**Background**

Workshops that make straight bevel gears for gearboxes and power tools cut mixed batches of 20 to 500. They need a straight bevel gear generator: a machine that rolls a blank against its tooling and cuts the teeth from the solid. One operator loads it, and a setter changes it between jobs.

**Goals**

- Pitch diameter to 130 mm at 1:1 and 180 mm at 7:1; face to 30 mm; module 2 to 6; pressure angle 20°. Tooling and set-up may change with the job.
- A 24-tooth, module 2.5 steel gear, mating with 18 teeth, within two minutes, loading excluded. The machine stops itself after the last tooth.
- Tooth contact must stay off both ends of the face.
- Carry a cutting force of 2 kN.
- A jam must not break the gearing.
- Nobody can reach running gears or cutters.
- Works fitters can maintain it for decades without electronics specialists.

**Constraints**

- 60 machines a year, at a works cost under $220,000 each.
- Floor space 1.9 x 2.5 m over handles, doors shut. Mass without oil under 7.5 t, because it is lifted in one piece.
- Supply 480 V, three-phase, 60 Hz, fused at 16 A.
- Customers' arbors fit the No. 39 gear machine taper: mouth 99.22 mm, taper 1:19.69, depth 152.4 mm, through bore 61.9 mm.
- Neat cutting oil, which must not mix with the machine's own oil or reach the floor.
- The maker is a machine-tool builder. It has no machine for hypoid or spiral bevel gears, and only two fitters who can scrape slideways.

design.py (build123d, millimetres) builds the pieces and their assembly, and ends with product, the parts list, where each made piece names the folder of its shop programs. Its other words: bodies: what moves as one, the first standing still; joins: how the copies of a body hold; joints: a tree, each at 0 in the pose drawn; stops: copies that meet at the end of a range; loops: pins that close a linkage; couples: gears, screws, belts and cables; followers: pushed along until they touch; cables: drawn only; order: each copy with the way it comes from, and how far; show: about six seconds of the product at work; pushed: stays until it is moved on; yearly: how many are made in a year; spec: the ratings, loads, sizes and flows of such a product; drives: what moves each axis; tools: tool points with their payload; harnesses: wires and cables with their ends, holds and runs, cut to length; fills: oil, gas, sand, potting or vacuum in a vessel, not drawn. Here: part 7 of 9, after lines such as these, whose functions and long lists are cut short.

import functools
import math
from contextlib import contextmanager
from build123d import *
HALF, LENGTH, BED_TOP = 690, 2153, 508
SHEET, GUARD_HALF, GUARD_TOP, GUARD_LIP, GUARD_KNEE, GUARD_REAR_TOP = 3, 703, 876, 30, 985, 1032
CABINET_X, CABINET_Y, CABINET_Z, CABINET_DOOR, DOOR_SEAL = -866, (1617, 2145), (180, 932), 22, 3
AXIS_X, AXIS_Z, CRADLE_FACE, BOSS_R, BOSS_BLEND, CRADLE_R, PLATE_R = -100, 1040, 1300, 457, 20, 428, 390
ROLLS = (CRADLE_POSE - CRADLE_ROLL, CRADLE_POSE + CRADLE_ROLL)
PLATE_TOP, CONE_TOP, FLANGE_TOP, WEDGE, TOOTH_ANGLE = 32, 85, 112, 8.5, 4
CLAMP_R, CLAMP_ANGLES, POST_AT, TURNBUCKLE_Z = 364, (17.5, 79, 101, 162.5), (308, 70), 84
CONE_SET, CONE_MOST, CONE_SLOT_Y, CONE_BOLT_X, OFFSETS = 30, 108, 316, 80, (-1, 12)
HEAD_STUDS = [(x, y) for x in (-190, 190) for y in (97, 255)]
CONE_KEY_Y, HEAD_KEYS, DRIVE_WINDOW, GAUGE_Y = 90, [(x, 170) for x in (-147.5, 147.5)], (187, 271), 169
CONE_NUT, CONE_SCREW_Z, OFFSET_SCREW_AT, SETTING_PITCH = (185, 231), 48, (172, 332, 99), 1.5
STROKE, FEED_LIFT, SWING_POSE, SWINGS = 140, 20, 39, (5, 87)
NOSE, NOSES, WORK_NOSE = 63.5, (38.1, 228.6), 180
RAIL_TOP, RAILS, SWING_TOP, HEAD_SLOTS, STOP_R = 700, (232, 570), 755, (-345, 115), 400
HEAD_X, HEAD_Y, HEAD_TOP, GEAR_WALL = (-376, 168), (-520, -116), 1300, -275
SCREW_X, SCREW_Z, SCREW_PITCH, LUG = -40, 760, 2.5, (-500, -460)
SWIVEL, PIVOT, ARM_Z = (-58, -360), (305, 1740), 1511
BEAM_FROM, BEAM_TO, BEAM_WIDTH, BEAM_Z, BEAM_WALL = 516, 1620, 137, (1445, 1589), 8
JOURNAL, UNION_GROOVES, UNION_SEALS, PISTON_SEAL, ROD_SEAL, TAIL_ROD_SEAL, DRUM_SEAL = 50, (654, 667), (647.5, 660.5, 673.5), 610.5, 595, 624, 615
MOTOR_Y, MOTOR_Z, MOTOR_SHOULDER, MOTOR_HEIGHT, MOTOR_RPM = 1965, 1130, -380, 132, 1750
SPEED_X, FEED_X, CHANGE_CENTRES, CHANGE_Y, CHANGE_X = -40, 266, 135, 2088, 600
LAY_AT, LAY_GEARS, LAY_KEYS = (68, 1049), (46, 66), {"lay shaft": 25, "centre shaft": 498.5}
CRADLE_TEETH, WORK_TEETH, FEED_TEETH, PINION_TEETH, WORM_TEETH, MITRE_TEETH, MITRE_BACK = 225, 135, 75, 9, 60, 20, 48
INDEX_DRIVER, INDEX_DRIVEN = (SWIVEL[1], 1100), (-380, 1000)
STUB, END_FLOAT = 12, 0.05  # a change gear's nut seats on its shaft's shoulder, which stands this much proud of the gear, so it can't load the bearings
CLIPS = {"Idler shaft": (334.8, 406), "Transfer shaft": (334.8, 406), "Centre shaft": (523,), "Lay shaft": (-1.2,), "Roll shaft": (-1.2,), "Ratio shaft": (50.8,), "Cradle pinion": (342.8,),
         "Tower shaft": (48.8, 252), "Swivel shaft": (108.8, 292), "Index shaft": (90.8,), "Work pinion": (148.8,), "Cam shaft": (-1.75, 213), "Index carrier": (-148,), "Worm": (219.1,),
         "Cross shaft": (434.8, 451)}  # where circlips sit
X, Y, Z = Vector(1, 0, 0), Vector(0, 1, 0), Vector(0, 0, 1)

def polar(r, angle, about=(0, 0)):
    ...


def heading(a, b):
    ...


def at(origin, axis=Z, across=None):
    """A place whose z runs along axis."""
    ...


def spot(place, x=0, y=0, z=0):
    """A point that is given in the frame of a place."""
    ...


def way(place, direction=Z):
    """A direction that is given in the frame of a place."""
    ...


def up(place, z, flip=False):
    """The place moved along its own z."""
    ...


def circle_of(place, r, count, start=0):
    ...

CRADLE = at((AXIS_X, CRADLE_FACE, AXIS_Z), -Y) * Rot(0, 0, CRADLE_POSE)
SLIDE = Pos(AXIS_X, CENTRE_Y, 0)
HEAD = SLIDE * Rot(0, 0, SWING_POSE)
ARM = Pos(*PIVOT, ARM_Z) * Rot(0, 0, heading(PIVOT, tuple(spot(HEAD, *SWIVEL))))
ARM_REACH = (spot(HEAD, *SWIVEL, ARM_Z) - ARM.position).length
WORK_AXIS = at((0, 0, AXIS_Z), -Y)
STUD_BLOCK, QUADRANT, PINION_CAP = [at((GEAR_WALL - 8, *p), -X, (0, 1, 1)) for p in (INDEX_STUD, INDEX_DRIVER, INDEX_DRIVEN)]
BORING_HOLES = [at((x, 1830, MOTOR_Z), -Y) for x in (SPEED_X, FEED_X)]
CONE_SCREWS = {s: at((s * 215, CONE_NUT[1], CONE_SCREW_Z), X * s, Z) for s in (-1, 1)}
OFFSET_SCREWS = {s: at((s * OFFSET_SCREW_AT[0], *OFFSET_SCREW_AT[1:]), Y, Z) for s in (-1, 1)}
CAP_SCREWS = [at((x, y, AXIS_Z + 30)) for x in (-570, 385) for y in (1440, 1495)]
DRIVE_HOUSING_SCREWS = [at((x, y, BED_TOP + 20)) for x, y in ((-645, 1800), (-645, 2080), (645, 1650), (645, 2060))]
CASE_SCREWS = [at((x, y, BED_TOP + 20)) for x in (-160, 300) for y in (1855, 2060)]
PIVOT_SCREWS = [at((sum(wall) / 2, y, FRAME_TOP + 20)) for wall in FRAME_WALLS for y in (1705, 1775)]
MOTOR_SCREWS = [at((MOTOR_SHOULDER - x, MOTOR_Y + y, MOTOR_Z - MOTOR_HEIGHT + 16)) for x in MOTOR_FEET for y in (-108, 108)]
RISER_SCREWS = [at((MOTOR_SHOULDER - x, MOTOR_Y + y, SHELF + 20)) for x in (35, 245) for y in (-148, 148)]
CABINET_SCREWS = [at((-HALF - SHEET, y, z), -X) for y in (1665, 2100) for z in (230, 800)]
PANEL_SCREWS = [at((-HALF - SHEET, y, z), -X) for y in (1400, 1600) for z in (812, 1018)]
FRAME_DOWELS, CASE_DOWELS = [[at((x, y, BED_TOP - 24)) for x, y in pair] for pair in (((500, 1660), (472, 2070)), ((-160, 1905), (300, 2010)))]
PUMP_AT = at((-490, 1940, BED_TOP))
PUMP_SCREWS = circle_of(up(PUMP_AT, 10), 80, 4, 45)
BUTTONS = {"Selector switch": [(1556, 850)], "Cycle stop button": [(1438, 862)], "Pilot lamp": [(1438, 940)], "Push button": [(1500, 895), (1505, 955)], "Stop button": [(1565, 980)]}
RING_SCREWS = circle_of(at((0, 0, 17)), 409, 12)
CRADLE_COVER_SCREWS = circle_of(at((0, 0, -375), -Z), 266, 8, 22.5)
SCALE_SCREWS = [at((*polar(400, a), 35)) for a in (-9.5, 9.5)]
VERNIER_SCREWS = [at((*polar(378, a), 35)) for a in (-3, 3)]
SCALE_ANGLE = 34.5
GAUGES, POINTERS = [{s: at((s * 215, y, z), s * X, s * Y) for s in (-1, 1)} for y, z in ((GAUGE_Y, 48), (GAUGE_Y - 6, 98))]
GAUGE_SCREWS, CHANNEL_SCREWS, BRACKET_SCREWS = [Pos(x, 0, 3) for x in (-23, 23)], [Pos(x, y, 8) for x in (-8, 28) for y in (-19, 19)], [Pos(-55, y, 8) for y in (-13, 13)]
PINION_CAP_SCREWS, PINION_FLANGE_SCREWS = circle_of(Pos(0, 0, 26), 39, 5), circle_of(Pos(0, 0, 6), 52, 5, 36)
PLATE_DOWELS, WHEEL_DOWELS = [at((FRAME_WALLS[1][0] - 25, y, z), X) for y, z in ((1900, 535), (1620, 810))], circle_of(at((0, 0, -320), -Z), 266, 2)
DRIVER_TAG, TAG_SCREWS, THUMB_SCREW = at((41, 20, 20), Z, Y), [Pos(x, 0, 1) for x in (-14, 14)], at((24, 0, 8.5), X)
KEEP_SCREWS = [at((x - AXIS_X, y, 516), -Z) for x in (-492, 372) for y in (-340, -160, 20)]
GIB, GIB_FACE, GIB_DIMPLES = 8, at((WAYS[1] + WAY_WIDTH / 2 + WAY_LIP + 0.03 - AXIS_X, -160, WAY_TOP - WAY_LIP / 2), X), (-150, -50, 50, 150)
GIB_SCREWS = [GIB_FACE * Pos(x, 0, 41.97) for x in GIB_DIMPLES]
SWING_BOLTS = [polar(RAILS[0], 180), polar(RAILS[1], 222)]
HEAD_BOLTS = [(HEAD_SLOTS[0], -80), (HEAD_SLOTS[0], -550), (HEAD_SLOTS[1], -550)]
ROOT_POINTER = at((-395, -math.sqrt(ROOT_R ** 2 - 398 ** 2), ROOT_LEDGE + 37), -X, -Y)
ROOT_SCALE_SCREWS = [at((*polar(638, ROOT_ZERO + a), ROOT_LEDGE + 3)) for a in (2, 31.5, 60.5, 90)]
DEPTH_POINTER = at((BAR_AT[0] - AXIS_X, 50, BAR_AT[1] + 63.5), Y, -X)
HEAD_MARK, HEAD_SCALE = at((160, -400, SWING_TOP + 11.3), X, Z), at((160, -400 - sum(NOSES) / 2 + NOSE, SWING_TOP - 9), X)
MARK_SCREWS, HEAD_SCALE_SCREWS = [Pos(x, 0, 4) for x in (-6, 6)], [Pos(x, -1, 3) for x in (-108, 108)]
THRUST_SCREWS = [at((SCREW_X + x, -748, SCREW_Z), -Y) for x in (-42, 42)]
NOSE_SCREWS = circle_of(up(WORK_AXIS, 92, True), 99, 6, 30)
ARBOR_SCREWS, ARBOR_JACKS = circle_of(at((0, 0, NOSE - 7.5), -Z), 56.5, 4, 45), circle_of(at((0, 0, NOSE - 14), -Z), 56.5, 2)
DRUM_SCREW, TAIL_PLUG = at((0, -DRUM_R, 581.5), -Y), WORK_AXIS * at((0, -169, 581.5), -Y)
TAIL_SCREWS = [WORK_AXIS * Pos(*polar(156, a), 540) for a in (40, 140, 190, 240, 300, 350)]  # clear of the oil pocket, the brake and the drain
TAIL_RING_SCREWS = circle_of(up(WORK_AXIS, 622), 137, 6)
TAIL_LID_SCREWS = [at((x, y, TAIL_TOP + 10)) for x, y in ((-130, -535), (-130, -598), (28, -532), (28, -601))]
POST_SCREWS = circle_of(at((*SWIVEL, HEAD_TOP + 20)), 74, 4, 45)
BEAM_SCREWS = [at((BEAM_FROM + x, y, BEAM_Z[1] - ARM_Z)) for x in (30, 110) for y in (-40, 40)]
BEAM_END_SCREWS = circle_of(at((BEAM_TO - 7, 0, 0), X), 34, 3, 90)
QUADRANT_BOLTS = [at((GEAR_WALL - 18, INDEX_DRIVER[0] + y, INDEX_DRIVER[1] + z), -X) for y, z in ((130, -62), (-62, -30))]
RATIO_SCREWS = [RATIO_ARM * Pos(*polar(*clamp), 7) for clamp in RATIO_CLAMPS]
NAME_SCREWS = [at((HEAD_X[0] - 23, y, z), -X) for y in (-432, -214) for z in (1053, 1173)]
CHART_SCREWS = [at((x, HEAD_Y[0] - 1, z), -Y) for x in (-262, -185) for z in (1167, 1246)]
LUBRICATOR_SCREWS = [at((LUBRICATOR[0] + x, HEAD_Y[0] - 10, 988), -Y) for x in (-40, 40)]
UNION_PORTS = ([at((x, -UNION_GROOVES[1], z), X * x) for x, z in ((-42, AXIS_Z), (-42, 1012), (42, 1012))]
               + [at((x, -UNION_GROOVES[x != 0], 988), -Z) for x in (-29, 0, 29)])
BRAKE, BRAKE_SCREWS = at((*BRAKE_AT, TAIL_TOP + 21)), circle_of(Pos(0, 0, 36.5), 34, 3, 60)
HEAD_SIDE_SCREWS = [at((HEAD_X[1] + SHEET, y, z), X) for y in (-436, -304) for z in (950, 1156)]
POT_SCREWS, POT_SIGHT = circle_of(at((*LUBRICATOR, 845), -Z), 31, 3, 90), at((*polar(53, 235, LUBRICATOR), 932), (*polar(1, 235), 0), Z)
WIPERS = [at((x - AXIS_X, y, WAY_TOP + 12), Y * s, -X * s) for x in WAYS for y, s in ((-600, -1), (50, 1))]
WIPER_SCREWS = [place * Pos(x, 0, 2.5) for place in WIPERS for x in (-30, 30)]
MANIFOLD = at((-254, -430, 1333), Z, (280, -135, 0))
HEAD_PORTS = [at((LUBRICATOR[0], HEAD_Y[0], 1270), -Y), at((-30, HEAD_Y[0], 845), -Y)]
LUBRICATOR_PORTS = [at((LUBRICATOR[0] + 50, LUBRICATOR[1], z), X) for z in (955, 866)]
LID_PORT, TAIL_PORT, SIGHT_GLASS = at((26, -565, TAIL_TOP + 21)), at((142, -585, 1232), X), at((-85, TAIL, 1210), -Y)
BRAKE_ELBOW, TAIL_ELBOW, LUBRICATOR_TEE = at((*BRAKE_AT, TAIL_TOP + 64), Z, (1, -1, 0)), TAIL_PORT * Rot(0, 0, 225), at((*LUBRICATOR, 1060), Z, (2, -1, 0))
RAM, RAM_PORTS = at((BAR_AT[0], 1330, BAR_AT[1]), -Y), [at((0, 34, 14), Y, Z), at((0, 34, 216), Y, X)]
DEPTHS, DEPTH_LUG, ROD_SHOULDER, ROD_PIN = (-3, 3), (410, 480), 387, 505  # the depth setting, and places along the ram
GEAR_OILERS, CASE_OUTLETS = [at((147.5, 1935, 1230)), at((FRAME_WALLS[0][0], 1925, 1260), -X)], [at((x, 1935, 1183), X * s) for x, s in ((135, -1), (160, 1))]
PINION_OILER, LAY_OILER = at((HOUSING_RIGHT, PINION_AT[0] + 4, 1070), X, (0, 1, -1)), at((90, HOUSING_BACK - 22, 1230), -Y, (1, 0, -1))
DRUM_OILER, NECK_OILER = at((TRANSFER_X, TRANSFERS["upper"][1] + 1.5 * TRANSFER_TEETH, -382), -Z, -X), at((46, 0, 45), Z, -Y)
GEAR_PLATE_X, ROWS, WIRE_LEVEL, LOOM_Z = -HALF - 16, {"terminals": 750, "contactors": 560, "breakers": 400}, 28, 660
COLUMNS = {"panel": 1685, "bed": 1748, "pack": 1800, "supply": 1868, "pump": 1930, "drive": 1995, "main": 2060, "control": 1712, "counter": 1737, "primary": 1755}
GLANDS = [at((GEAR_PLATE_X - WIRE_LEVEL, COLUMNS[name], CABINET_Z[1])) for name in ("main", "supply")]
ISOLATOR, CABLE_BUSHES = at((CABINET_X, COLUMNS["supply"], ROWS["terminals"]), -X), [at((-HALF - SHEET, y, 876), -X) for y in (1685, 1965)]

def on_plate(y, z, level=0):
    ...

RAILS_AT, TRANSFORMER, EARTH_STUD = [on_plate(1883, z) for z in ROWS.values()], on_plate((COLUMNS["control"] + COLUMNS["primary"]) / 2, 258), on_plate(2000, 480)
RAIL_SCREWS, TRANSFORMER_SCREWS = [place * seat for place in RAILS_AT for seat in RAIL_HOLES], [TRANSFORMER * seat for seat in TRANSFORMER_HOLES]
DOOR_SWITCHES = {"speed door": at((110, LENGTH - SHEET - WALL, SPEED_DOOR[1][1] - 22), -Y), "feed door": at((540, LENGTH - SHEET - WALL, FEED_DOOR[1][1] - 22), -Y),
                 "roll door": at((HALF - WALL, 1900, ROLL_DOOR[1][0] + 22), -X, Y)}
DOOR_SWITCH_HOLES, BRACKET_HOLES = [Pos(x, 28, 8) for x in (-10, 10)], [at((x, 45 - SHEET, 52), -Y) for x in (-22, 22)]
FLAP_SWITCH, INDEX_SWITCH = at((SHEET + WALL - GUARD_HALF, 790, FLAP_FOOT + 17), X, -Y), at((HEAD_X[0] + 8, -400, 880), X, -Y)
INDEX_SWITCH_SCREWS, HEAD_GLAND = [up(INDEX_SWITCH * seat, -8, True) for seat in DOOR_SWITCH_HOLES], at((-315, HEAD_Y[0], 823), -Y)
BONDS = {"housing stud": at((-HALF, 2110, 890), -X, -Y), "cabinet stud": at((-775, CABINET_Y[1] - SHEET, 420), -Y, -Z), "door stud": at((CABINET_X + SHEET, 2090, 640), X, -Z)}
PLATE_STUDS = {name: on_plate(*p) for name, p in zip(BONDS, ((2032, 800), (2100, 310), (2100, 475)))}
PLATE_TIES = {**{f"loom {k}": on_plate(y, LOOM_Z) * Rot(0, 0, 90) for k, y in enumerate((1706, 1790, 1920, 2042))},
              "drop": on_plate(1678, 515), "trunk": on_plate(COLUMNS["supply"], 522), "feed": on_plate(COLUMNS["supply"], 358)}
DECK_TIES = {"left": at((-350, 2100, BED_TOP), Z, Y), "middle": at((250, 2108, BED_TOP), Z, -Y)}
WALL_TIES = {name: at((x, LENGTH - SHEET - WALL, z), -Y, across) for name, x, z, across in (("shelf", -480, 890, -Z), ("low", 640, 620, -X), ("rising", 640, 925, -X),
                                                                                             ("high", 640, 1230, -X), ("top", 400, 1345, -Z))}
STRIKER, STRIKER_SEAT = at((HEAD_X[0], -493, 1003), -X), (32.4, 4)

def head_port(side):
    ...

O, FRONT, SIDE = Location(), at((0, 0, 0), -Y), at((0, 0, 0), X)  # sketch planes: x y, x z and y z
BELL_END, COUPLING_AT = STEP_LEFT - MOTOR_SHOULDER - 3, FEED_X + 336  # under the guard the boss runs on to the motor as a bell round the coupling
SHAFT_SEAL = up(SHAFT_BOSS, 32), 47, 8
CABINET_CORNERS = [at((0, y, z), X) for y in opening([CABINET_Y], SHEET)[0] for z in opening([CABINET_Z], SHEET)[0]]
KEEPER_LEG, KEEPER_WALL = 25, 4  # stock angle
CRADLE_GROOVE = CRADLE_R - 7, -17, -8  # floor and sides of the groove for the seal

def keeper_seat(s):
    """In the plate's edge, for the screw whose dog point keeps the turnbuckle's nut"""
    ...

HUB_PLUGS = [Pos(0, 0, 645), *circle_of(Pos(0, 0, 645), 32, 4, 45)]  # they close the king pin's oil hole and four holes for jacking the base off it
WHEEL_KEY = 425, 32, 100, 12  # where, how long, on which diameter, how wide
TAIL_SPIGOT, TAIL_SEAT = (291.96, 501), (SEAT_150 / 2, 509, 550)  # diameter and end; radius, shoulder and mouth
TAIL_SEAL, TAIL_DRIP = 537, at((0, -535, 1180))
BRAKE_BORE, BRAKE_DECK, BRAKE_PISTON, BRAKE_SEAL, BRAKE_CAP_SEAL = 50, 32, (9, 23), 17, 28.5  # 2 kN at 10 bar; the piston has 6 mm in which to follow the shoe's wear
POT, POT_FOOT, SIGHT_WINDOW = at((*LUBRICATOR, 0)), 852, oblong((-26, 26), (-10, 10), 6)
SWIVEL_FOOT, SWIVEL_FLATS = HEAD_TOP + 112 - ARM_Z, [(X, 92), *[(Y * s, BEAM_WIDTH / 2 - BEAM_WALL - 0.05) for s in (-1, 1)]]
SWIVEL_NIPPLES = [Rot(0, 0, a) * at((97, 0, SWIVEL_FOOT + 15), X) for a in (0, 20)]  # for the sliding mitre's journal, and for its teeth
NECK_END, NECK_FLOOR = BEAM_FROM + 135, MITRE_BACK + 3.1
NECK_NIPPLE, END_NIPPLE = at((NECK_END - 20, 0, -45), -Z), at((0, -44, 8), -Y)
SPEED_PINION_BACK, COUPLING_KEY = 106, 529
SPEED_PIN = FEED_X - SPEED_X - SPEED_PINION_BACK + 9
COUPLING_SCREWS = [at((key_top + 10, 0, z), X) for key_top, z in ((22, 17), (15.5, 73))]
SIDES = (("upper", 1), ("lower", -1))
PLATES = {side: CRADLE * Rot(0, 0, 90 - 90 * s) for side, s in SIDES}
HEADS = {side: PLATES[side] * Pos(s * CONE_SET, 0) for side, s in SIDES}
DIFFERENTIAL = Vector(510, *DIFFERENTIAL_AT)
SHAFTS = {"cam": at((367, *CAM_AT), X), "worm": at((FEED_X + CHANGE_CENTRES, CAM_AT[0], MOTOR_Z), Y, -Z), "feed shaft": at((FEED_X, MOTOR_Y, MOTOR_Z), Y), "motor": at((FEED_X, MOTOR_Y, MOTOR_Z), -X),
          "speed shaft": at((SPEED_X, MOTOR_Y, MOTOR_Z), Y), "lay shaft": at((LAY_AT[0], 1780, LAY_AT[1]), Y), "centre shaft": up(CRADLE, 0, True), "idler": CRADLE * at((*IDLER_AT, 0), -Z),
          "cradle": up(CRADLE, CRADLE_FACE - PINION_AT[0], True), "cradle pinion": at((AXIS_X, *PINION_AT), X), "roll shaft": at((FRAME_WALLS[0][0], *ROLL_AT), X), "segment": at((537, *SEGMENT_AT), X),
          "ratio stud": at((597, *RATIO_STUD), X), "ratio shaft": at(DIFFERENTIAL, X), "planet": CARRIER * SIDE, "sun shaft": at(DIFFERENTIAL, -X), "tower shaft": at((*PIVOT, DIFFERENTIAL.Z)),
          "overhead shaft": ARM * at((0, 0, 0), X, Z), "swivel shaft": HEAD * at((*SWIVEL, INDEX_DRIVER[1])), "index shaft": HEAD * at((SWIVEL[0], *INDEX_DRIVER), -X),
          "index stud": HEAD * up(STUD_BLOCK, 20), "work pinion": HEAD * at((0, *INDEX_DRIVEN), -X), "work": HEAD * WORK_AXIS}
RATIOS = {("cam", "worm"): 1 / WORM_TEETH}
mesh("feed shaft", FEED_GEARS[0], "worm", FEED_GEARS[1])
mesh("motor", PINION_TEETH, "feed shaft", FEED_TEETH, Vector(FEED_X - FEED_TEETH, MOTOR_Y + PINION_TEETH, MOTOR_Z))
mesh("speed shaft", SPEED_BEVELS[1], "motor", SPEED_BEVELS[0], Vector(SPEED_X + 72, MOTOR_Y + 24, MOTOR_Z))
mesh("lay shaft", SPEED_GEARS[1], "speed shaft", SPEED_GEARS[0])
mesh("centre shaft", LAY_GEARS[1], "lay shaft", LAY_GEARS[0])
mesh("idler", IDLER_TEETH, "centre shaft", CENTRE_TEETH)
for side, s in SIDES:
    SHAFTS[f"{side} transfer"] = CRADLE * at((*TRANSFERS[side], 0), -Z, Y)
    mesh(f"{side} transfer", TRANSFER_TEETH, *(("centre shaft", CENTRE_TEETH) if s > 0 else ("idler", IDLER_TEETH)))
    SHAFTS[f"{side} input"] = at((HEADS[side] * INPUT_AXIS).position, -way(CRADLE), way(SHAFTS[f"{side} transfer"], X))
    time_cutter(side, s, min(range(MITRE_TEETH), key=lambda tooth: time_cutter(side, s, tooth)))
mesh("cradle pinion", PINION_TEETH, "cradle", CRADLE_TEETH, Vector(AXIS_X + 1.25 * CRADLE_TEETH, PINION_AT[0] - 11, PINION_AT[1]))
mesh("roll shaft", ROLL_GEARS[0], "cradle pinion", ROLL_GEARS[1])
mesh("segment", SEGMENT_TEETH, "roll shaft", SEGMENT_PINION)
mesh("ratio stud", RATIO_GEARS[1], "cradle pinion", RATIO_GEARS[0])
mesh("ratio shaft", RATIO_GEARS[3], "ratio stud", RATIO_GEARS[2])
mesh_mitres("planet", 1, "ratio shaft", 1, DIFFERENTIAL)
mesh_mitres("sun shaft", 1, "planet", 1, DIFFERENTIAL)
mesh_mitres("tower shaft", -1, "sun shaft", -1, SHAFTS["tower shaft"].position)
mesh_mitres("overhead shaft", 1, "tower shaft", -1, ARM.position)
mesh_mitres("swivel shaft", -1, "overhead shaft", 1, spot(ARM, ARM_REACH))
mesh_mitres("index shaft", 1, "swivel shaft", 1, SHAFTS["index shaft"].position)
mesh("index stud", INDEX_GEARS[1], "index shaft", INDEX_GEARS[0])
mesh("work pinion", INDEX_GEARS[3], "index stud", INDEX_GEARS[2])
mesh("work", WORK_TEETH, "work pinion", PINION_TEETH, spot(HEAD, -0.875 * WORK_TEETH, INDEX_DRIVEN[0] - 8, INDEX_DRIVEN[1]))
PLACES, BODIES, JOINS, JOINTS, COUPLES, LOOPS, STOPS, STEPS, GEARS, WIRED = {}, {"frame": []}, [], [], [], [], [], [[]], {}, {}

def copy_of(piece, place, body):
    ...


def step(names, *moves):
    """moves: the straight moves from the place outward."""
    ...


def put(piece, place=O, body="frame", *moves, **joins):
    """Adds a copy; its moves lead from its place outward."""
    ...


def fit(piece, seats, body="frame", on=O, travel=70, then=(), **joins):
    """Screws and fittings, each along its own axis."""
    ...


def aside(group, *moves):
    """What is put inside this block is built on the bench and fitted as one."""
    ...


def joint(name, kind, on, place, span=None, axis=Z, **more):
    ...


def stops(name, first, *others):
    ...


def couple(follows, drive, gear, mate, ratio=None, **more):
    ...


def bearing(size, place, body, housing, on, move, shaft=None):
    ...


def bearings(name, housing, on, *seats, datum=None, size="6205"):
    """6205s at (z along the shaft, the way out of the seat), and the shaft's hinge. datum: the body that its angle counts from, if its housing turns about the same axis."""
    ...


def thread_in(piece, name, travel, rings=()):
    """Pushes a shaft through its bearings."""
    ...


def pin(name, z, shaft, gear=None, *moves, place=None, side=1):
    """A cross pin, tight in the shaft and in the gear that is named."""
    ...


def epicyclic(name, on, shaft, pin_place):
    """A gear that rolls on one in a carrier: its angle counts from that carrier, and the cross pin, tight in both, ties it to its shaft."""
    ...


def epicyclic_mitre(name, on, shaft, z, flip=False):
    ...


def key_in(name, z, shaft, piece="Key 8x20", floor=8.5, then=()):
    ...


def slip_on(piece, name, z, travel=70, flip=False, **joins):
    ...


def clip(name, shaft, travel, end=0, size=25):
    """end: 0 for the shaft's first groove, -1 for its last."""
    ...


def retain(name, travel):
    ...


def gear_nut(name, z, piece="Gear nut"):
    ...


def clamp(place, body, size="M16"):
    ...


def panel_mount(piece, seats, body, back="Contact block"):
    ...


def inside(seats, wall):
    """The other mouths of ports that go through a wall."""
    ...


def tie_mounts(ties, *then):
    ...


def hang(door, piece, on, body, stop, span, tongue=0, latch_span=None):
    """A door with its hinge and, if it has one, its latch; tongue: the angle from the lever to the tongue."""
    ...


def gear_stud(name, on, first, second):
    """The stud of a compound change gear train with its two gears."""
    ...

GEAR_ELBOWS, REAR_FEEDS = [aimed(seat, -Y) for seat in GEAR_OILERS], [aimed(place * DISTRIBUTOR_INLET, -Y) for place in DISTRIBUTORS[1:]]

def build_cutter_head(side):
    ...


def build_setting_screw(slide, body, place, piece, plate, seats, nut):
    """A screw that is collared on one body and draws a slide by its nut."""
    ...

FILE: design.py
def build_cutter_slides(side, s):
    angle, cone, offset, on, out = f"{side} tooth angle", f"{side} cone distance", f"{side} offset", HEADS[side], way(CRADLE)
    apart = {"upper offset": OFFSETS[1], "lower offset": OFFSETS[1]}  # the cutters are drawn out of each other before one is moved alone
    bolt_seats = [on * Pos(x, CONE_SLOT_Y, PLATE_TOP + 24) for x in (-CONE_BOLT_X, CONE_BOLT_X)]
    with aside(f"{side} plate", out * 100):
        plate = put(f"{side.title()} angle plate", PLATES[side], angle)
        for seat, move in zip(bolt_seats, (-1, 1)):
            put("Short T bolt", up(seat, -35), cone, way(on, X) * 200 * move)
    seats = [PLATES[side] * Pos(*polar(CLAMP_R, a), PLATE_TOP) for a in CLAMP_ANGLES]
    studs = fit("Stud M20", [up(seat, 25) for seat in seats], "cradle", travel=100)
    nuts = [clamp(seat, "cradle", "M20") for seat in seats]
    joint(angle, "hinge", "cradle", CRADLE, (-TOOTH_ANGLE, TOOTH_ANGLE), holds_by=[nuts[0].replace("Nut", "Washer"), plate], after=apart)
    stops(angle, plate, studs[0])
    scale = CRADLE * Rot(0, 0, 180 - s * SCALE_ANGLE)
    for piece, seats, body in (("Angle scale", SCALE_SCREWS, "cradle"), ("Angle vernier", VERNIER_SCREWS, angle)):
        fit(piece, scale, body)
        fit("Button screw M4x8", seats, body, scale)
    dowel, = fit("Dowel", Pos(-84 * s, CONE_KEY_Y, 1), angle, PLATES[side], press=plate)
    cone_nut, = fit("Cone nut", Pos(s * CONE_NUT[0], CONE_NUT[1]), angle, PLATES[side], press=plate)
    with aside(f"{side} slide", out * 100):
        slide = put("Cone plate", on, cone)
        key, = fit("Key 28x160", at((0, CONE_KEY_Y, PLATE_TOP + 7), -Z), cone, on, press=slide)
        fit("Key 25x220", [at((*p, CONE_TOP - 6), Z, Y) for p in HEAD_KEYS], cone, on, press=slide)
        fit("Channel cover", CONE_SCREWS[-s], cone, on)
        fit("Cap screw M6x16", CHANNEL_SCREWS, cone, on * CONE_SCREWS[-s])
        fit("Offset scale", GAUGES[-s], cone, on)
        fit("Button screw M4x8", GAUGE_SCREWS, cone, on * GAUGES[-s])
    build_setting_screw(cone, cone, on * CONE_SCREWS[s], "Cone screw", "Cone screw plate", CHANNEL_SCREWS, cone_nut)
    nuts = [clamp(seat, cone) for seat in bolt_seats]
    joint(cone, "slide", angle, on, (-CONE_SET, CONE_MOST - CONE_SET), X * s, holds_by=[nuts[0].replace("Nut", "Washer"), slide], after=apart)
    stops(cone, key, dowel, plate)
    seats = [on * Pos(*p, FLANGE_TOP) for p in HEAD_STUDS]
    with aside(f"{side} head", out * 12, way(on, Y) * 14, out * 300):
        head = build_cutter_head(side)
    studs = fit("Stud M16", [up(seat, 22) for seat in seats], cone, travel=100)
    nuts = [clamp(seat, cone) for seat in seats]
    joint(offset, "slide", cone, on, OFFSETS, Y, holds_by=[nuts[0].replace("Nut", "Washer"), head])
    stops(offset, head, studs[0])
    build_setting_screw(offset, cone, on * OFFSET_SCREWS[s], "Offset screw", "Offset bracket", BRACKET_SCREWS, head)
    fit("Offset pointer", POINTERS[-s], offset, on, 20)
    fit("Button screw M4x8", up(POINTERS[-s], 3), offset, on, 20)
    fit("Hose elbow", head_port(-s), offset, on)
    fit("Port plug", head_port(s), offset, on)

def build_cradle():
    out = way(CRADLE)
    with aside("cradle", Z * 900):
        drum = put("Cradle", CRADLE, "cradle")
        put("Cradle seal", up(CRADLE, CRADLE_GROOVE[1]), "cradle", out * 100, snap=drum)
        put("Cradle ring", CRADLE, "cradle", out * 100)
        fit("Cap screw M8x30", RING_SCREWS, "cradle", CRADLE)
        for side, s in SIDES:
            build_cutter_slides(side, s)
        bearing("718", up(CRADLE, -99), "cradle", None, "frame", -out * 350, drum)
        bells = {}
        for side, s in SIDES:
            feed, transfer = f"{side} input", f"{side} transfer"
            front, rear = up(SHAFTS[feed], 151), up(SHAFTS[transfer], 288, True)
            along, phase = (front.position - rear.position).normalized(), way(rear, X)
            tube = at(rear.position, along, phase - (out + along) * (phase.dot(along) / (1 + out.dot(along))))
            parts = [copy_of("Joint bell", front, feed), copy_of("Joint bell", rear, transfer), copy_of("Joint tube", tube, f"{side} tube"),
                     copy_of("Joint rod", at(front.position, -along, way(tube, X)), f"{side} rod")]
            inward = way(PLATES[side], -Y)
            boots = [copy_of("Joint boot", PLACES[f"Joint {end}"][-1], f"{side} {end}") for end in ("tube", "rod")]
            JOINS.extend([boot, shaft, "press"] for boot, shaft in zip(boots, parts[2:]))
            step(parts + boots, -out * 60, inward * 70, -out * 350)
            pin(feed, 123, GEARS[feed], parts[0], way(SHAFTS[feed], Y) * 5, -out * 60, inward * 160, -out * 350)
            bells[side] = parts[1]
            joint(f"{side} tube", "ball", "cradle", tube, (-22, 22))
            joint(f"{side} rod", "slide", f"{side} tube", tube, (-15, 30))
            LOOPS.append({"between": [f"{side} rod", feed], "type": "ball", "at": list(front.position), "axis": list(along)})
            couple(f"{side} tube.turn", transfer, parts[2], parts[1], -1)
            couple(feed, f"{side} tube.turn", parts[0], parts[3], -1)
        fit("Dowel", WHEEL_DOWELS, "cradle", CRADLE, press=drum)
        wheel = put("Cradle wheel", SHAFTS["cradle"], "cradle", -out * 100)
        with aside("cradle cover", -out * 150):
            cover = put("Cradle cover", CRADLE, "cradle")
            fit("Hose elbow", DRUM_OILER, "cradle", CRADLE)
            shaft = thread_in("Centre shaft", "centre shaft", -250, bearings("centre shaft", cover, "cradle", (360, -40), (459, 40), datum="frame"))
            centre = put("Centre gear", up(SHAFTS["centre shaft"], 314), "centre gear", out * 70)
            pin("centre shaft", 323, shaft)
            epicyclic("centre gear", "cradle", "centre shaft", up(SHAFTS["centre shaft"], 323))
            wheels = {"centre gear": centre}
            for name, piece, gear, mate in (("idler", "Idler shaft", "Change gear 25", "centre gear"), ("upper transfer", "Transfer shaft", "Transfer gear", "centre gear"),
                                            ("lower transfer", "Transfer shaft", "Transfer gear", "idler")):
                GEARS[name] = thread_in(piece, name, -150, bearings(name, cover, "cradle", (360, -40), (391, 40)))
                key_in(name, 348, GEARS[name])
                wheels[name] = slip_on(gear, name, 336, -70)
                clip(name, GEARS[name], -50)
                clip(name, GEARS[name], 80, -1)
                couple(name, mate, wheels[name], wheels[mate])
        fit("Cap screw M8x60", CRADLE_COVER_SCREWS, "cradle", CRADLE)
        for side, s in SIDES:
            name = f"{side} transfer"
            pin(name, 316, GEARS[name], bells[side], spot(CRADLE, z=-245) - spot(SHAFTS[name], 0, 42, 316) + way(CRADLE, X) * 150, way(CRADLE, X) * 250)
        put("Cradle spacer", up(CRADLE, -422), "cradle", -out * 150)
        bearing("71930", up(CRADLE, -450), "cradle", None, "frame", -out * 150, cover)
        put("Lock nut M150", up(CRADLE, -472), "cradle", -out * 100)
        key_in("centre shaft", LAY_KEYS["centre shaft"], shaft, "Key 8x45")
        GEARS["lay wheel"] = slip_on("Lay wheel", "centre shaft", 474)
        clip("centre shaft", shaft, 30)
    joint("cradle", "hinge", "frame", SHAFTS["cradle"], (ROLLS[0] - 1.5, ROLLS[1] + 1.5))
    couple("cradle", "cradle pinion", wheel, "Cradle pinion-1")
    posts = [CRADLE * Pos(-POST_AT[0], s * POST_AT[1]) for _, s in SIDES]
    screw = CRADLE * at((-POST_AT[0], 0, TURNBUCKLE_Z), Y)
    with aside("turnbuckle", out * 150):
        put("Turnbuckle screw", screw, "turnbuckle")
        put("Right hand nut", posts[0], "upper nut", way(screw) * 80)
        put("Left hand nut", posts[1], "lower nut", way(screw) * -80)
    for side, s in SIDES:
        fit("Keeper screw", keeper_seat(s), f"{side} tooth angle", PLATES[side], 20, [way(CRADLE, -X) * 40, out * 150])
    joint("upper nut", "hinge", "upper tooth angle", posts[0], (-10, 10))
    joint("turnbuckle", "screw", "upper nut", screw, (-5400, 5400), pitch=1.5)
    joint("lower nut", "screw", "turnbuckle", screw, (-5400, 5400), pitch=-1.5)
    LOOPS.append({"between": ["lower nut", "lower tooth angle"], "at": list(spot(posts[1], z=16)), "axis": list(out)})
    with aside("housing cap", Z * 600):
        put("Housing cap")
        for seat, wall in ((PINION_OILER, 25), (LAY_OILER, 22)):
            fit("Hose elbow", seat)
            fit("Oil jet", inside([seat], wall))
    fit("Cap screw M20x60", CAP_SCREWS[:2])
    fit("Cap screw M20x60", CAP_SCREWS[2:], travel=320, then=[-X * 30, Z * 400])


def build_speed_gearing():
    """From the motor to the stubs of the speed and feed gears, and on to the cradle."""
    with aside("speed case", Y * 36, Z * 800):
        case = put("Speed case")
        rings, wheels = bearings("motor", case, "frame", (106, -40), (436, 40)), {}
        for name, piece in (("speed shaft", "Speed wheel"), ("feed shaft", "Feed wheel")):
            GEARS[name] = thread_in("Change shaft", name, 150, bearings(name, case, "frame", (59, -40), (108, 40)))
            wheels[name] = slip_on(piece, name, 0, -50, piece == "Feed wheel")
            pin(name, 50, GEARS[name], wheels[name], side=-1)
            key_in(name, 135, GEARS[name])
        shaft = thread_in("Lay shaft", "lay shaft", 350, bearings("lay shaft", case, "frame", (50, -40), (293, 40)))
        key_in("lay shaft", 320, shaft)
        key_in("lay shaft", LAY_KEYS["lay shaft"], shaft, "Key 8x45")
        couple("centre shaft", "lay shaft", GEARS["lay wheel"], slip_on("Lay pinion", "lay shaft", 0, -70))
        clip("lay shaft", shaft, -30)
        retain("motor", 30)
        fit("End cap 60", BORING_HOLES[0], press=case)
        for piece, seat in zip(("Bevel oil pipe", "Feed oil pipe"), CASE_OUTLETS):
            outlet, = fit("Pipe union 8", seat, travel=15, then=[Z * 100])
            put(piece, O, "frame", way(seat) * 15, Z * 100, crimp=outlet)
        inner_clip = put("Circlip 25", up(SHAFTS["motor"], CLIPS["Cross shaft"][0]), "motor", X * 25, Z * 200)  # held open while the shaft is threaded through
        pinion = put("Speed pinion", up(SHAFTS["motor"], FEED_X - SPEED_X, True), "motor", -Y * 70, Z * 200)
    fit("Cap screw M12x40", CASE_SCREWS)
    fit("Housing dowel", CASE_DOWELS, press="Bed-1")
    tie_mounts(DECK_TIES)
    fit("Hose elbow", GEAR_ELBOWS, travel=20, then=[Z * 100])
    with aside("drive housing", Y * 700):
        put("Drive housing")
        for name, place in DOOR_SWITCHES.items():
            WIRED[name], = fit("Door switch", place, travel=40, then=[-Y * 700])
            fit("Cap screw M6x20", DOOR_SWITCH_HOLES, on=place, travel=40, then=[-Y * 700])
        tie_mounts(WALL_TIES)
    fit("Cap screw M12x40", DRIVE_HOUSING_SCREWS[:2], travel=290, then=[X * 100])
    fit("Cap screw M12x40", DRIVE_HOUSING_SCREWS[2], travel=210, then=[X * 200])
    fit("Cap screw M12x40", DRIVE_HOUSING_SCREWS[3], travel=210, then=[-Y * 110, X * 200])
    WIRED["pump"] = put("Coolant pump", PUMP_AT, "frame", Z * 99, Y * 400)
    fit("Cap screw M6x20", PUMP_SCREWS, travel=290, then=[Y * 400])
    cross = thread_in("Cross shaft", "motor", 600, rings)
    pin("motor", SPEED_PIN, cross, pinion, Z * 15, X * 45, Z * 300, side=-1)
    JOINS.append([inner_clip, cross, "snap"])
    put("Circlip 25", up(SHAFTS["motor"], CLIPS["Cross shaft"][1]), "motor", -X * 230, snap=cross)
    couple("feed shaft", "motor", wheels["feed shaft"], cross)
    couple("motor", "speed shaft", pinion, wheels["speed shaft"], 1 / RATIOS["speed shaft", "motor"])
    fit("Shaft seal", up(SHAFT_SEAL[0], -1), travel=170, press="Drive housing-1")
    key_in("motor", COUPLING_KEY, cross, then=[-X * 160])
    coupling = slip_on("Coupling", "motor", COUPLING_AT, 150, flip=True, press=cross)
    with aside("motor", -X * 450):
        put("Motor riser")
        fit("Stud M12", [up(seat, 13) for seat in MOTOR_SCREWS])
        rotor = copy_of("Motor shaft", up(SHAFTS["motor"], FEED_X - MOTOR_SHOULDER, True), "motor")
        WIRED["motor"] = copy_of("Motor case", Pos(MOTOR_SHOULDER, MOTOR_Y, MOTOR_Z - MOTOR_HEIGHT), "frame")
        step([WIRED["motor"], rotor], Z * 100)
        for seat in MOTOR_SCREWS:
            fit("Nut M12", seat, travel=15, then=[Y * (seat.position.Y - MOTOR_Y)])
    fit("Cap screw M12x40", RISER_SCREWS)
    JOINS.append([coupling, rotor, "press"])
    fit("Set screw M8x10", COUPLING_SCREWS, "motor", PLACES["Coupling"][0], 30)


def build_change_gears():
    """They go in through the two rear doors; a large one passes behind the rear cover on the way to its stub."""
    off = Y * 37.8
    couple("lay shaft", "speed shaft", put("Change gear 54", up(SHAFTS["lay shaft"], 308), "lay shaft", off, Z * 20, Y * 100), slip_on("Change gear 36", "speed shaft", 123))
    driver = put("Change gear 72", up(SHAFTS["feed shaft"], 123), "feed shaft", off, X * 100, Y * 100)
    couple("worm", "feed shaft", slip_on("Change gear 18", "worm", 183), driver)
    for name, z in (("lay shaft", 332), ("speed shaft", 147)):
        gear_nut(name, z)
    put("Gear nut", up(SHAFTS["feed shaft"], 147 + END_FLOAT), "feed shaft", Y * (STUB + 3), X * 60, Y * 100)
    slip_on("Gear nut", "worm", 207)


def build_bases():
    WIRED["ram"] = copy_of("Slide cylinder", RAM, "feed")
    piston = copy_of("Slide piston", RAM, "ram")
    step([WIRED["ram"], piston], -Y * 100)
    dial, = fit("Depth dial", up(RAM, DEPTH_LUG[0], True), "depth dial", travel=-140)
    WIRED["Advance hose", "elbow"], WIRED["Withdraw hose", "elbow"] = fit("Hose elbow", RAM_PORTS, "feed", RAM, 20, [-Y * 200])
    with aside("sliding base", -Y * 1000):
        base = put("Sliding base", SLIDE, "slide")
        fit("Gib screw", GIB_SCREWS, "slide", SLIDE)
        fit("Nut M8", GIB_SCREWS, "slide", SLIDE)
        fit("Gib", GIB_FACE, "slide", SLIDE, -20, [-Z * 50])
        for x, turn in ((-492, 0), (372, 180)):
            put("Keep plate", SLIDE * Pos(x - AXIS_X, -160, 516) * Rot(0, 0, turn), "slide", -Z * 50)
        fit("Button screw M8x25", KEEP_SCREWS, "slide", SLIDE)
    fit("Way wiper", WIPERS, "slide", SLIDE, 60, [Z * 200])
    fit("Button screw M4x8", WIPER_SCREWS, "slide", SLIDE, 60, [Z * 200])
    put("Root angle scale", SLIDE, "slide", Z * 50)
    fit("Button screw M4x8", ROOT_SCALE_SCREWS, "slide", SLIDE)
    lock, = fit("Nut M20", up(RAM, DEPTH_LUG[1]), "depth nut", travel=40, then=[X * 150])
    end_pin, = fit("Dowel", at((-15, 0, ROD_PIN), X), "ram", RAM, 150, press=piston)
    fit("Offset pointer", DEPTH_POINTER, "slide", SLIDE, 20, [Z * 100])
    fit("Button screw M4x8", up(DEPTH_POINTER, 3), "slide", SLIDE, 20, [Z * 100])
    joint("slide", "slide", "feed", RAM, (0, STROKE), -Z, moves="ram", after={"depth": 0, "head": WORK_NOSE - NOSE})
    backed_off = {"depth nut": 360 * DEPTHS[1] / SCREW_PITCH, "depth dial": 360 * DEPTHS[0] / SCREW_PITCH}
    joint("depth", "slide", "ram", up(RAM, sum(DEPTH_LUG) / 2), DEPTHS, -Z, moves="slide", holds_by=[lock, base], after=backed_off)
    for (name, angle), z, depth, copy, limit in zip(backed_off.items(), DEPTH_LUG[::-1], DEPTHS, (lock, dial), (end_pin, piston)):
        joint(name, "screw", "ram", up(RAM, z), sorted((0, angle)), pitch=SCREW_PITCH)
        STOPS.extend([{"joint": name, "at": 0, "between": [copy, base]}, {"joint": name, "at": angle, "between": [copy, limit]}, {"joint": "depth", "at": depth, "between": [base, copy]}])
    for p in SWING_BOLTS:
        bolt = copy_of("Long T bolt", HEAD * Pos(*p, RAIL_TOP - 15) * Rot(0, 0, heading((0, 0), p)), "swing")
        STEPS[-1].append({"put": [bolt], "turn": {"at": list(SLIDE.position), "axis": list(Z), "angle": -60 if p == SWING_BOLTS[0] else -45}, "from": list(-X), "travel": 300})
    with aside("swinging base", Z * 104, way(HEAD, -Y) * 900):
        table = put("Swinging base", HEAD, "swing")
        stop, = fit("Stop pin", Pos(0, -STOP_R, 680), "swing", HEAD, press=table)
        fit("Oil way plug", HUB_PLUGS, "swing", HEAD)
        for piece, place, seats in (("Offset pointer", ROOT_POINTER, Pos(0, 0, 3)), ("Head scale", HEAD_SCALE, HEAD_SCALE_SCREWS)):
            fit(piece, place, "swing", HEAD)
            fit("Button screw M4x8", seats, "swing", HEAD * place)
    nuts = [clamp(HEAD * Pos(*p, 735), "swing") for p in SWING_BOLTS]
    joint("swing", "hinge", "slide", up(SLIDE, 615), [a - SWING_POSE for a in SWINGS], holds_by=[bolt, base], after={"slide": 0, "depth": 0, "head": WORK_NOSE - NOSE})
    stops("swing", stop, base)


def build_work_head():
    back, out = way(HEAD, -Y), way(HEAD, -X)
    bolts = [put("Long T bolt", HEAD * Pos(*p, SWING_TOP - 15), "head", back * 750) for p in HEAD_BOLTS]
    screw = HEAD * at((SCREW_X, 0, SCREW_Z), -Y)
    with aside("work head", Z * 70, back * 900):
        head = put("Work head", HEAD, "head")
        driver_rings = bearings("index shaft", head, "head", (92, -30), (233, 80))
        pinion = thread_in("Work pinion", "work pinion", 300, bearings("work pinion", head, "head", (150, -30), (291, 80)))
        driver = thread_in("Index shaft", "index shaft", 320, driver_rings)
        clip("work pinion", pinion, -50)
        clip("index shaft", driver, -80)
        mitre = slip_on("Mitre gear", "index shaft", 0, -40)
        pin("index shaft", 39, driver, mitre, back * 300)
        with aside("swivel post", Z * 250):
            post = put("Swivel post", HEAD * Pos(*SWIVEL, HEAD_TOP), "head")
            shaft = thread_in("Swivel shaft", "swivel shaft", 400, bearings("swivel shaft", post, "head", (110, -40), (277, 60)))
            clip("swivel shaft", shaft, -100)
            clip("swivel shaft", shaft, 110, -1)
            lower, GEARS["swivel top"] = slip_on("Mitre gear", "swivel shaft", 0, -50), epicyclic_mitre("swivel mitre", "swivel", "swivel shaft", ARM_Z - INDEX_DRIVER[1], True)
            pin("swivel shaft", 39, shaft, lower)
            pin("swivel shaft", ARM_Z - INDEX_DRIVER[1] - 39, shaft)
        fit("Cap screw M12x40", POST_SCREWS, "head", HEAD, 150)
        rings = [bearing("7024", up(SHAFTS["work"], z), "work", head, "head", -back * 100) for z in (126, 98)]
        spindle = thread_in("Work spindle", "work", -600, rings)
        joint("work", "hinge", "head", SHAFTS["work"])
        with aside("nose cap", -back * 60):
            fit("Nose seal", up(WORK_AXIS, 84), "head", HEAD, press=put("Nose cap", HEAD * WORK_AXIS, "head"))
        fit("Cap screw M6x20", NOSE_SCREWS, "head", HEAD)
        key_in("work", WHEEL_KEY[0], spindle, "Key 12x32", 45, [back * 300])
        wheel = slip_on("Work wheel", "work", -INDEX_DRIVEN[0], 250, True, press=spindle)
        slip_on("Spindle spacer", "work", 0, 200)
        tail = put("Tail housing", HEAD, "head", back * 150)
        fit("Cap screw M8x30", TAIL_SCREWS, "head", HEAD, 120)
        bearing("7020", up(SHAFTS["work"], TAIL_SEAT[1]), "work", tail, "head", back * 120, spindle)
        fit("Tail seal", up(WORK_AXIS, TAIL_SEAL), "head", HEAD, 100, press=tail)
        slip_on("Seal sleeve", "work", 0, 100)
        slip_on("Lock nut M100", "work", 550)
        slip_on("Chuck cylinder", "work", 0)
        fit("Drum screw", up(DRUM_SCREW, -35.5), "work", SHAFTS["work"], 150)
        fit("Drain plug", TAIL_PLUG, "head", HEAD, 30)
        slip_on("O-ring 30", "work", ROD_SEAL)
        with aside("draw rod", back * 650):
            rod = put("Chuck piston", SHAFTS["work"], "chuck")
            put("Piston seal", up(SHAFTS["work"], PISTON_SEAL), "chuck", back * 50, snap=rod)
            put("Draw rod", SHAFTS["work"], "chuck", -back * 50)
        slip_on("O-ring 141", "work", 617.25)
        with aside("chuck cover", back * 70):
            cover = slip_on("Chuck cover", "work", 0)
            slip_on("O-ring 16", "work", TAIL_ROD_SEAL, -30)
        fit("Cap screw M6x20", circle_of(at((0, 0, 622)), 81, 6), "work", SHAFTS["work"])
        joint("chuck", "slide", "work", SHAFTS["work"], (0, 4), -Z)
        with aside("tail ring", back * 100):
            fit("Tail ring", WORK_AXIS, "head", HEAD)
            fit("O-ring 228", up(WORK_AXIS, DRUM_SEAL), "head", HEAD)
        fit("Cap screw M6x20", TAIL_RING_SCREWS, "head", HEAD)
        with aside("oil union", back * 70):
            put("Oil union", HEAD, "head")
            fit("O-ring 50", [up(WORK_AXIS, z) for z in UNION_SEALS], "head", HEAD)
        slip_on("Circlip 50", "work", 677.15, snap=cover)
        fit("Index mark", HEAD_MARK, "head", HEAD)
        fit("Button screw M4x8", MARK_SCREWS, "head", HEAD * HEAD_MARK)
        put("Head side cover", HEAD, "head", -out * 30)
        fit("Button screw M8x16", HEAD_SIDE_SCREWS, "head", HEAD)
        arbor = slip_on("Arbor", "work", 0, -200, press=spindle)
        fit("Cap screw M6x20", ARBOR_SCREWS, "work", SHAFTS["work"])
        expander = put("Expander", SHAFTS["work"], "chuck", -back * 150)
    put("Head screw", screw, "head screw", back * 350)
    put("Thrust plate", HEAD, "swing", back * 60)
    fit("Cap screw M6x20", THRUST_SCREWS, "swing", HEAD)
    dial = put("Head dial", up(screw, 748.1), "head screw", back * 60)
    pin("head screw", 760, "Head screw-1", dial, place=screw)
    for p in HEAD_BOLTS:
        clamp(HEAD * Pos(*p, 790), "head")
    joint("head", "slide", "swing", up(HEAD, SWING_TOP), [round(n - NOSE, 1) for n in NOSES], -Y, holds_by=[bolts[0], "Swinging base-1"], after={"slide": 0, "depth": 0})
    joint("head screw", "hinge", "swing", screw)
    couple("head screw", "head", "Head screw-1", head, -360 / SCREW_PITCH)
    stops("head", head, "Swinging base-1")
    fit("Pinion cap", PINION_CAP, "head", HEAD, 120)
    fit("Cap screw M6x40", PINION_CAP_SCREWS, "head", HEAD * PINION_CAP, 120)
    fit("Button screw M4x12", PINION_FLANGE_SCREWS, "head", HEAD * PINION_CAP, 120)
    fit("Index quadrant", QUADRANT, "head", HEAD, 120)
    fit("Driver tag", QUADRANT * DRIVER_TAG, "head", HEAD, 120)
    fit("Button screw M4x8", TAG_SCREWS, "head", HEAD * QUADRANT * DRIVER_TAG, 120)
    fit("Quadrant bolt", QUADRANT_BOLTS, "head", HEAD, 120)
    fit("Stud block", STUD_BLOCK, "head", HEAD, 120)
    fit("Block bolt", STUD_BLOCK * at((46, 0, 10), X), "head", HEAD, 37, [out * 150])
    key_in("index shaft", 260, driver)
    slip_on("Gear spacer", "work pinion", 306)
    key_in("work pinion", 342, pinion)
    first = slip_on("Index gear 40", "index shaft", 248)
    slip_on("Gear spacer", "index shaft", 272)
    inner, outer = gear_stud("index stud", "head", "Index gear 40", "Index gear 50")
    couple("index shaft", "swivel shaft", mitre, lower)
    couple("index stud", "index shaft", inner, first)
    couple("work pinion", "index stud", slip_on("Index gear 40", "work pinion", 330), outer)
    couple("work", "work pinion", wheel, pinion)
    gear_nut("index shaft", 296)
    gear_nut("work pinion", 354, "Stock dial")
    fit("Thumb screw", up(THUMB_SCREW, 6), "work pinion", up(SHAFTS["work pinion"], 354 + END_FLOAT), 17, [out * 60])
    stops("chuck", expander, arbor)
    STOPS[-1]["between"] = [rod, "Chuck cylinder-1"]


def build_tower():
    along, top = way(ARM, X), ARM_Z - DIFFERENTIAL.Z
    with aside("tower", -X * 8.5, Y * 600, Z * 500):
        bracket = put("Pivot bracket")
        shaft = thread_in("Tower shaft", "tower shaft", 300, bearings("tower shaft", bracket, "frame", (50, -40), (237, 40), size="6205 open"))
        clip("tower shaft", shaft, -110)
        clip("tower shaft", shaft, 50, -1)
        lower, GEARS["tower top"] = slip_on("Mitre gear", "tower shaft", 0, -50, True), epicyclic_mitre("tower mitre", "arm", "tower shaft", top, True)
        pin("tower shaft", -39, shaft, lower)
        pin("tower shaft", top - 39, shaft)
        with aside("arm neck", Z * 100):
            neck = put("Arm neck", ARM, "arm")
            fit("Neck bush", [at((NECK_FLOOR, 0, 0), -X), at((NECK_END, 0, 0), X, -Z)], "arm", ARM, 170, press=neck)
            GEARS["arm mitre"] = put("Arm mitre", SHAFTS["overhead shaft"], "overhead shaft", -along * 150)
            fit("End cap 60", at((-48, 0, 0), -X), "arm", ARM, press=neck)
            fit("End cap 70", Pos(0, 0, 45), "arm", ARM, press=neck)
    fit("Cap screw M12x40", PIVOT_SCREWS)
    fit("Hose elbow", NECK_OILER, "arm", ARM)
    couple("tower shaft", "sun shaft", lower, GEARS["sun end"])


def build_overhead_drive():
    along, swivel = way(ARM, X), ARM * Pos(ARM_REACH, 0)
    with aside("swivel head", Z * 150):
        fit("Bore plug", at((62, 0, SWIVEL_FOOT + 1), -Z), "swivel", swivel, press=put("Swivel head", swivel, "swivel"))
        fit("Grease nipple", SWIVEL_NIPPLES, "swivel", swivel)
        sliding = put("Sliding mitre", up(SHAFTS["overhead shaft"], ARM_REACH), "sliding mitre", -along * 200)
        put("Circlip 40", up(SHAFTS["overhead shaft"], ARM_REACH + 92.12), "sliding mitre", along * 30, snap=sliding)
    shaft = thread_in("Overhead shaft", "overhead shaft", 1700)
    pin("overhead shaft", MITRE_BACK - 9, shaft, GEARS["arm mitre"], way(SHAFTS["overhead shaft"], Y) * 40)
    put("End bush", ARM * at((BEAM_TO - 14, 0, 0), -X, -Y), "arm", along * 60)
    fit("Grease nipple", [ARM * NECK_NIPPLE, PLACES["End bush"][0] * END_NIPPLE], "arm", travel=20)
    put("Overhead beam", ARM, "arm", Z * 200)
    fit("Cap screw M8x60", BEAM_SCREWS, "arm", ARM)
    fit("Cap screw M6x20", BEAM_END_SCREWS, "arm", ARM)
    joint("swivel", "hinge", "head", swivel, (-75, 60))
    joint("arm", "slide", "swivel", swivel, (-275, 420), X)
    joint("overhead shaft", "hinge", "arm", SHAFTS["overhead shaft"])
    joint("sliding mitre", "slide", "overhead shaft", swivel, (-420, 275), X)
    LOOPS.extend([{"between": ["arm", "frame"], "at": list(spot(ARM, z=-60)), "axis": list(Z)}, {"between": ["sliding mitre", "swivel"], "at": list(spot(swivel, 60)), "axis": list(along)}])
    couple("overhead shaft", "tower mitre", GEARS["arm mitre"], GEARS["tower top"])
    couple("swivel mitre", "overhead shaft", GEARS["swivel top"], sliding)

def build_head_fittings():
    back = way(HEAD, -Y)
    fit("Striker", STRIKER, "head", HEAD)
    fit("Button screw M4x8", STRIKER, "head", HEAD)
    WIRED["index door"], = fit("Door switch", INDEX_SWITCH, "head", HEAD, -70)
    fit("Cap screw M6x20", INDEX_SWITCH_SCREWS, "head", HEAD)
    WIRED["head gland"], = fit("Cable gland", HEAD_GLAND, "head", HEAD)
    hang("index door", "Index door", HEAD, "head", "Work head-1", 85, 90)
    put("Name plate", HEAD, "index door", way(HEAD, -X) * 50)
    fit("Button screw M4x8", NAME_SCREWS, "index door", HEAD)
    put("Oil chart", HEAD, "head", back * 50)
    fit("Button screw M4x8", CHART_SCREWS, "head", HEAD)
    put("Tail lid", HEAD, "head", back * 120)
    fit("Cap screw M6x20", TAIL_LID_SCREWS, "head", HEAD)
    fit("Brake cylinder", BRAKE, "head", HEAD)
    with aside("brake piston", Z * 240):
        piston, = fit("Brake piston", BRAKE, "head", HEAD)
        fit("Brake shoe", BRAKE, "head", HEAD, -30, press=piston)
        fit("O-ring 46", up(BRAKE, BRAKE_SEAL), "head", HEAD)
    with aside("brake cap", Z * 30):
        fit("Brake cap", BRAKE, "head", HEAD)
        fit("O-ring 46", up(BRAKE, BRAKE_CAP_SEAL), "head", HEAD, -30)
    fit("Cap screw M6x50", BRAKE_SCREWS, "head", HEAD * BRAKE)
    fit("Hose elbow", [BRAKE_ELBOW, TAIL_ELBOW], "head", HEAD)
    fit("Sight glass", SIGHT_GLASS, "head", HEAD)
    fit("Hose end", UNION_PORTS, "head", HEAD)
    unions = fit("Pipe union 8", HEAD_PORTS + [LID_PORT], "head", HEAD)
    with aside("lubricator", back * 100):
        pot = put("Lubricator", HEAD, "head")
        fit("Sight pane", up(POT_SIGHT, -10), "head", HEAD, glue=pot)
        with aside("lubricator cap", -Z * 30):
            put("Lubricator cap", HEAD, "head")
            fit("O-ring 46", up(POT, POT_FOOT + 3), "head", HEAD)
        fit("Cap screw M6x20", POT_SCREWS, "head", HEAD)
        tee, = fit("Hose tee", LUBRICATOR_TEE, "head", HEAD)
        fit("Hose end", LUBRICATOR_PORTS[0], "head", HEAD)
        outlet, = fit("Pipe union 8", LUBRICATOR_PORTS[1], "head", HEAD)
        pipes = [put("Head oil pipe", HEAD, "head", Z * 30, crimp=tee), put("Drain pipe", HEAD, "head", way(HEAD, X) * 30, crimp=outlet)]
    fit("Cap screw M6x20", LUBRICATOR_SCREWS, "head", HEAD, 25)
    with aside("manifold", Z * 20):
        manifold = put("Oil manifold", HEAD * MANIFOLD, "head")
        pipes.append(put("Tail oil pipe", HEAD, "head", way(HEAD * MANIFOLD, X) * 30, crimp=manifold))
    JOINS.extend([a, b, "crimp"] for a, b in zip(pipes, unions))


SWITCHGEAR = {"supply": ("Isolator", "terminals", "supply"), "counter": ("Tooth counter", "contactors", "counter"),
              "primary breaker": ("Primary breaker", "breakers", "primary"), "control breaker": ("Control breaker", "breakers", "control"),
              **{f"{name} terminals": ("Control terminals", "terminals", name) for name in ("panel", "bed", "drive")}}
MOTORS = {"main": ("Main breaker", 2.5, 6.6), "pack": ("Pump breaker", 1.5, 1.4), "pump": ("Pump breaker", 1.5, 1)}  # breaker, mm2 and amps
for name, (breaker, _, _) in MOTORS.items():
    SWITCHGEAR |= {f"{name} breaker": (breaker, "breakers", name), f"{name} contactor": ("Contactor", "contactors", name), f"{name} terminals": ("Motor terminals", "terminals", name)}
PANEL_DEVICES = dict(zip(("coolant", "cycle stop", "run lamp", "oil start", "start", "stop"), [(piece, at((-HALF - SHEET, *p), -X)) for piece, places in BUTTONS.items() for p in places]))


def build_cabinet():
    with aside("cabinet", -X * 100):
        box = put("Cabinet")
        put("Latch keeper", Pos(CABINET_X + 23.8 - KEEPER_WALL, CABINET_Y[0] + SHEET, 600), "frame", -X * 50, weld=box)
        fit("Cabinet corner", [up(corner, CABINET_X + CABINET_DOOR) for corner in CABINET_CORNERS], travel=-170, weld=box)
        fit("Cable bush", CABLE_BUSHES)  # packed with duct seal once the cables are in
        WIRED["cabinet stud"], = fit("Earth stud", BONDS["cabinet stud"])
    WIRED["housing stud"], = fit("Earth stud", BONDS["housing stud"])
    fit("Plate spacer", CABINET_SCREWS)
    with aside("switchgear", -X * 200):
        put("Switchgear plate")
        rails = dict(zip(ROWS, fit("Rail", RAILS_AT)))
        WIRED["transformer"], = fit("Transformer", TRANSFORMER)
        fit("Button screw M4x8", RAIL_SCREWS + TRANSFORMER_SCREWS)
        WIRED["earth"], = fit("Earth stud", EARTH_STUD)
        for name, place in PLATE_STUDS.items():
            WIRED["plate", name], = fit("Earth stud", place)
        tie_mounts(PLATE_TIES)
        for name, (piece, row, column) in SWITCHGEAR.items():
            WIRED[name], = fit(piece, on_plate(COLUMNS[column], ROWS[row]), snap=rails[row])
    fit("Cap screw M8x30", [up(seat, -GEAR_PLATE_X - HALF - SHEET) for seat in CABINET_SCREWS])
    WIRED["main gland"], WIRED["supply gland"] = fit("Conduit gland", GLANDS)
    fit("Gland nut", inside(GLANDS, SHEET), travel=20, then=[-X * 200])
    hang("cabinet door", "Cabinet door", O, "frame", "Cabinet-1", 178, 90)
    with aside("button panel", -X * 100):
        put("Button panel")
        for name, (piece, seat) in PANEL_DEVICES.items():
            WIRED[name], = panel_mount(piece, seat, "frame")
    fit("Button screw M8x16", PANEL_SCREWS)
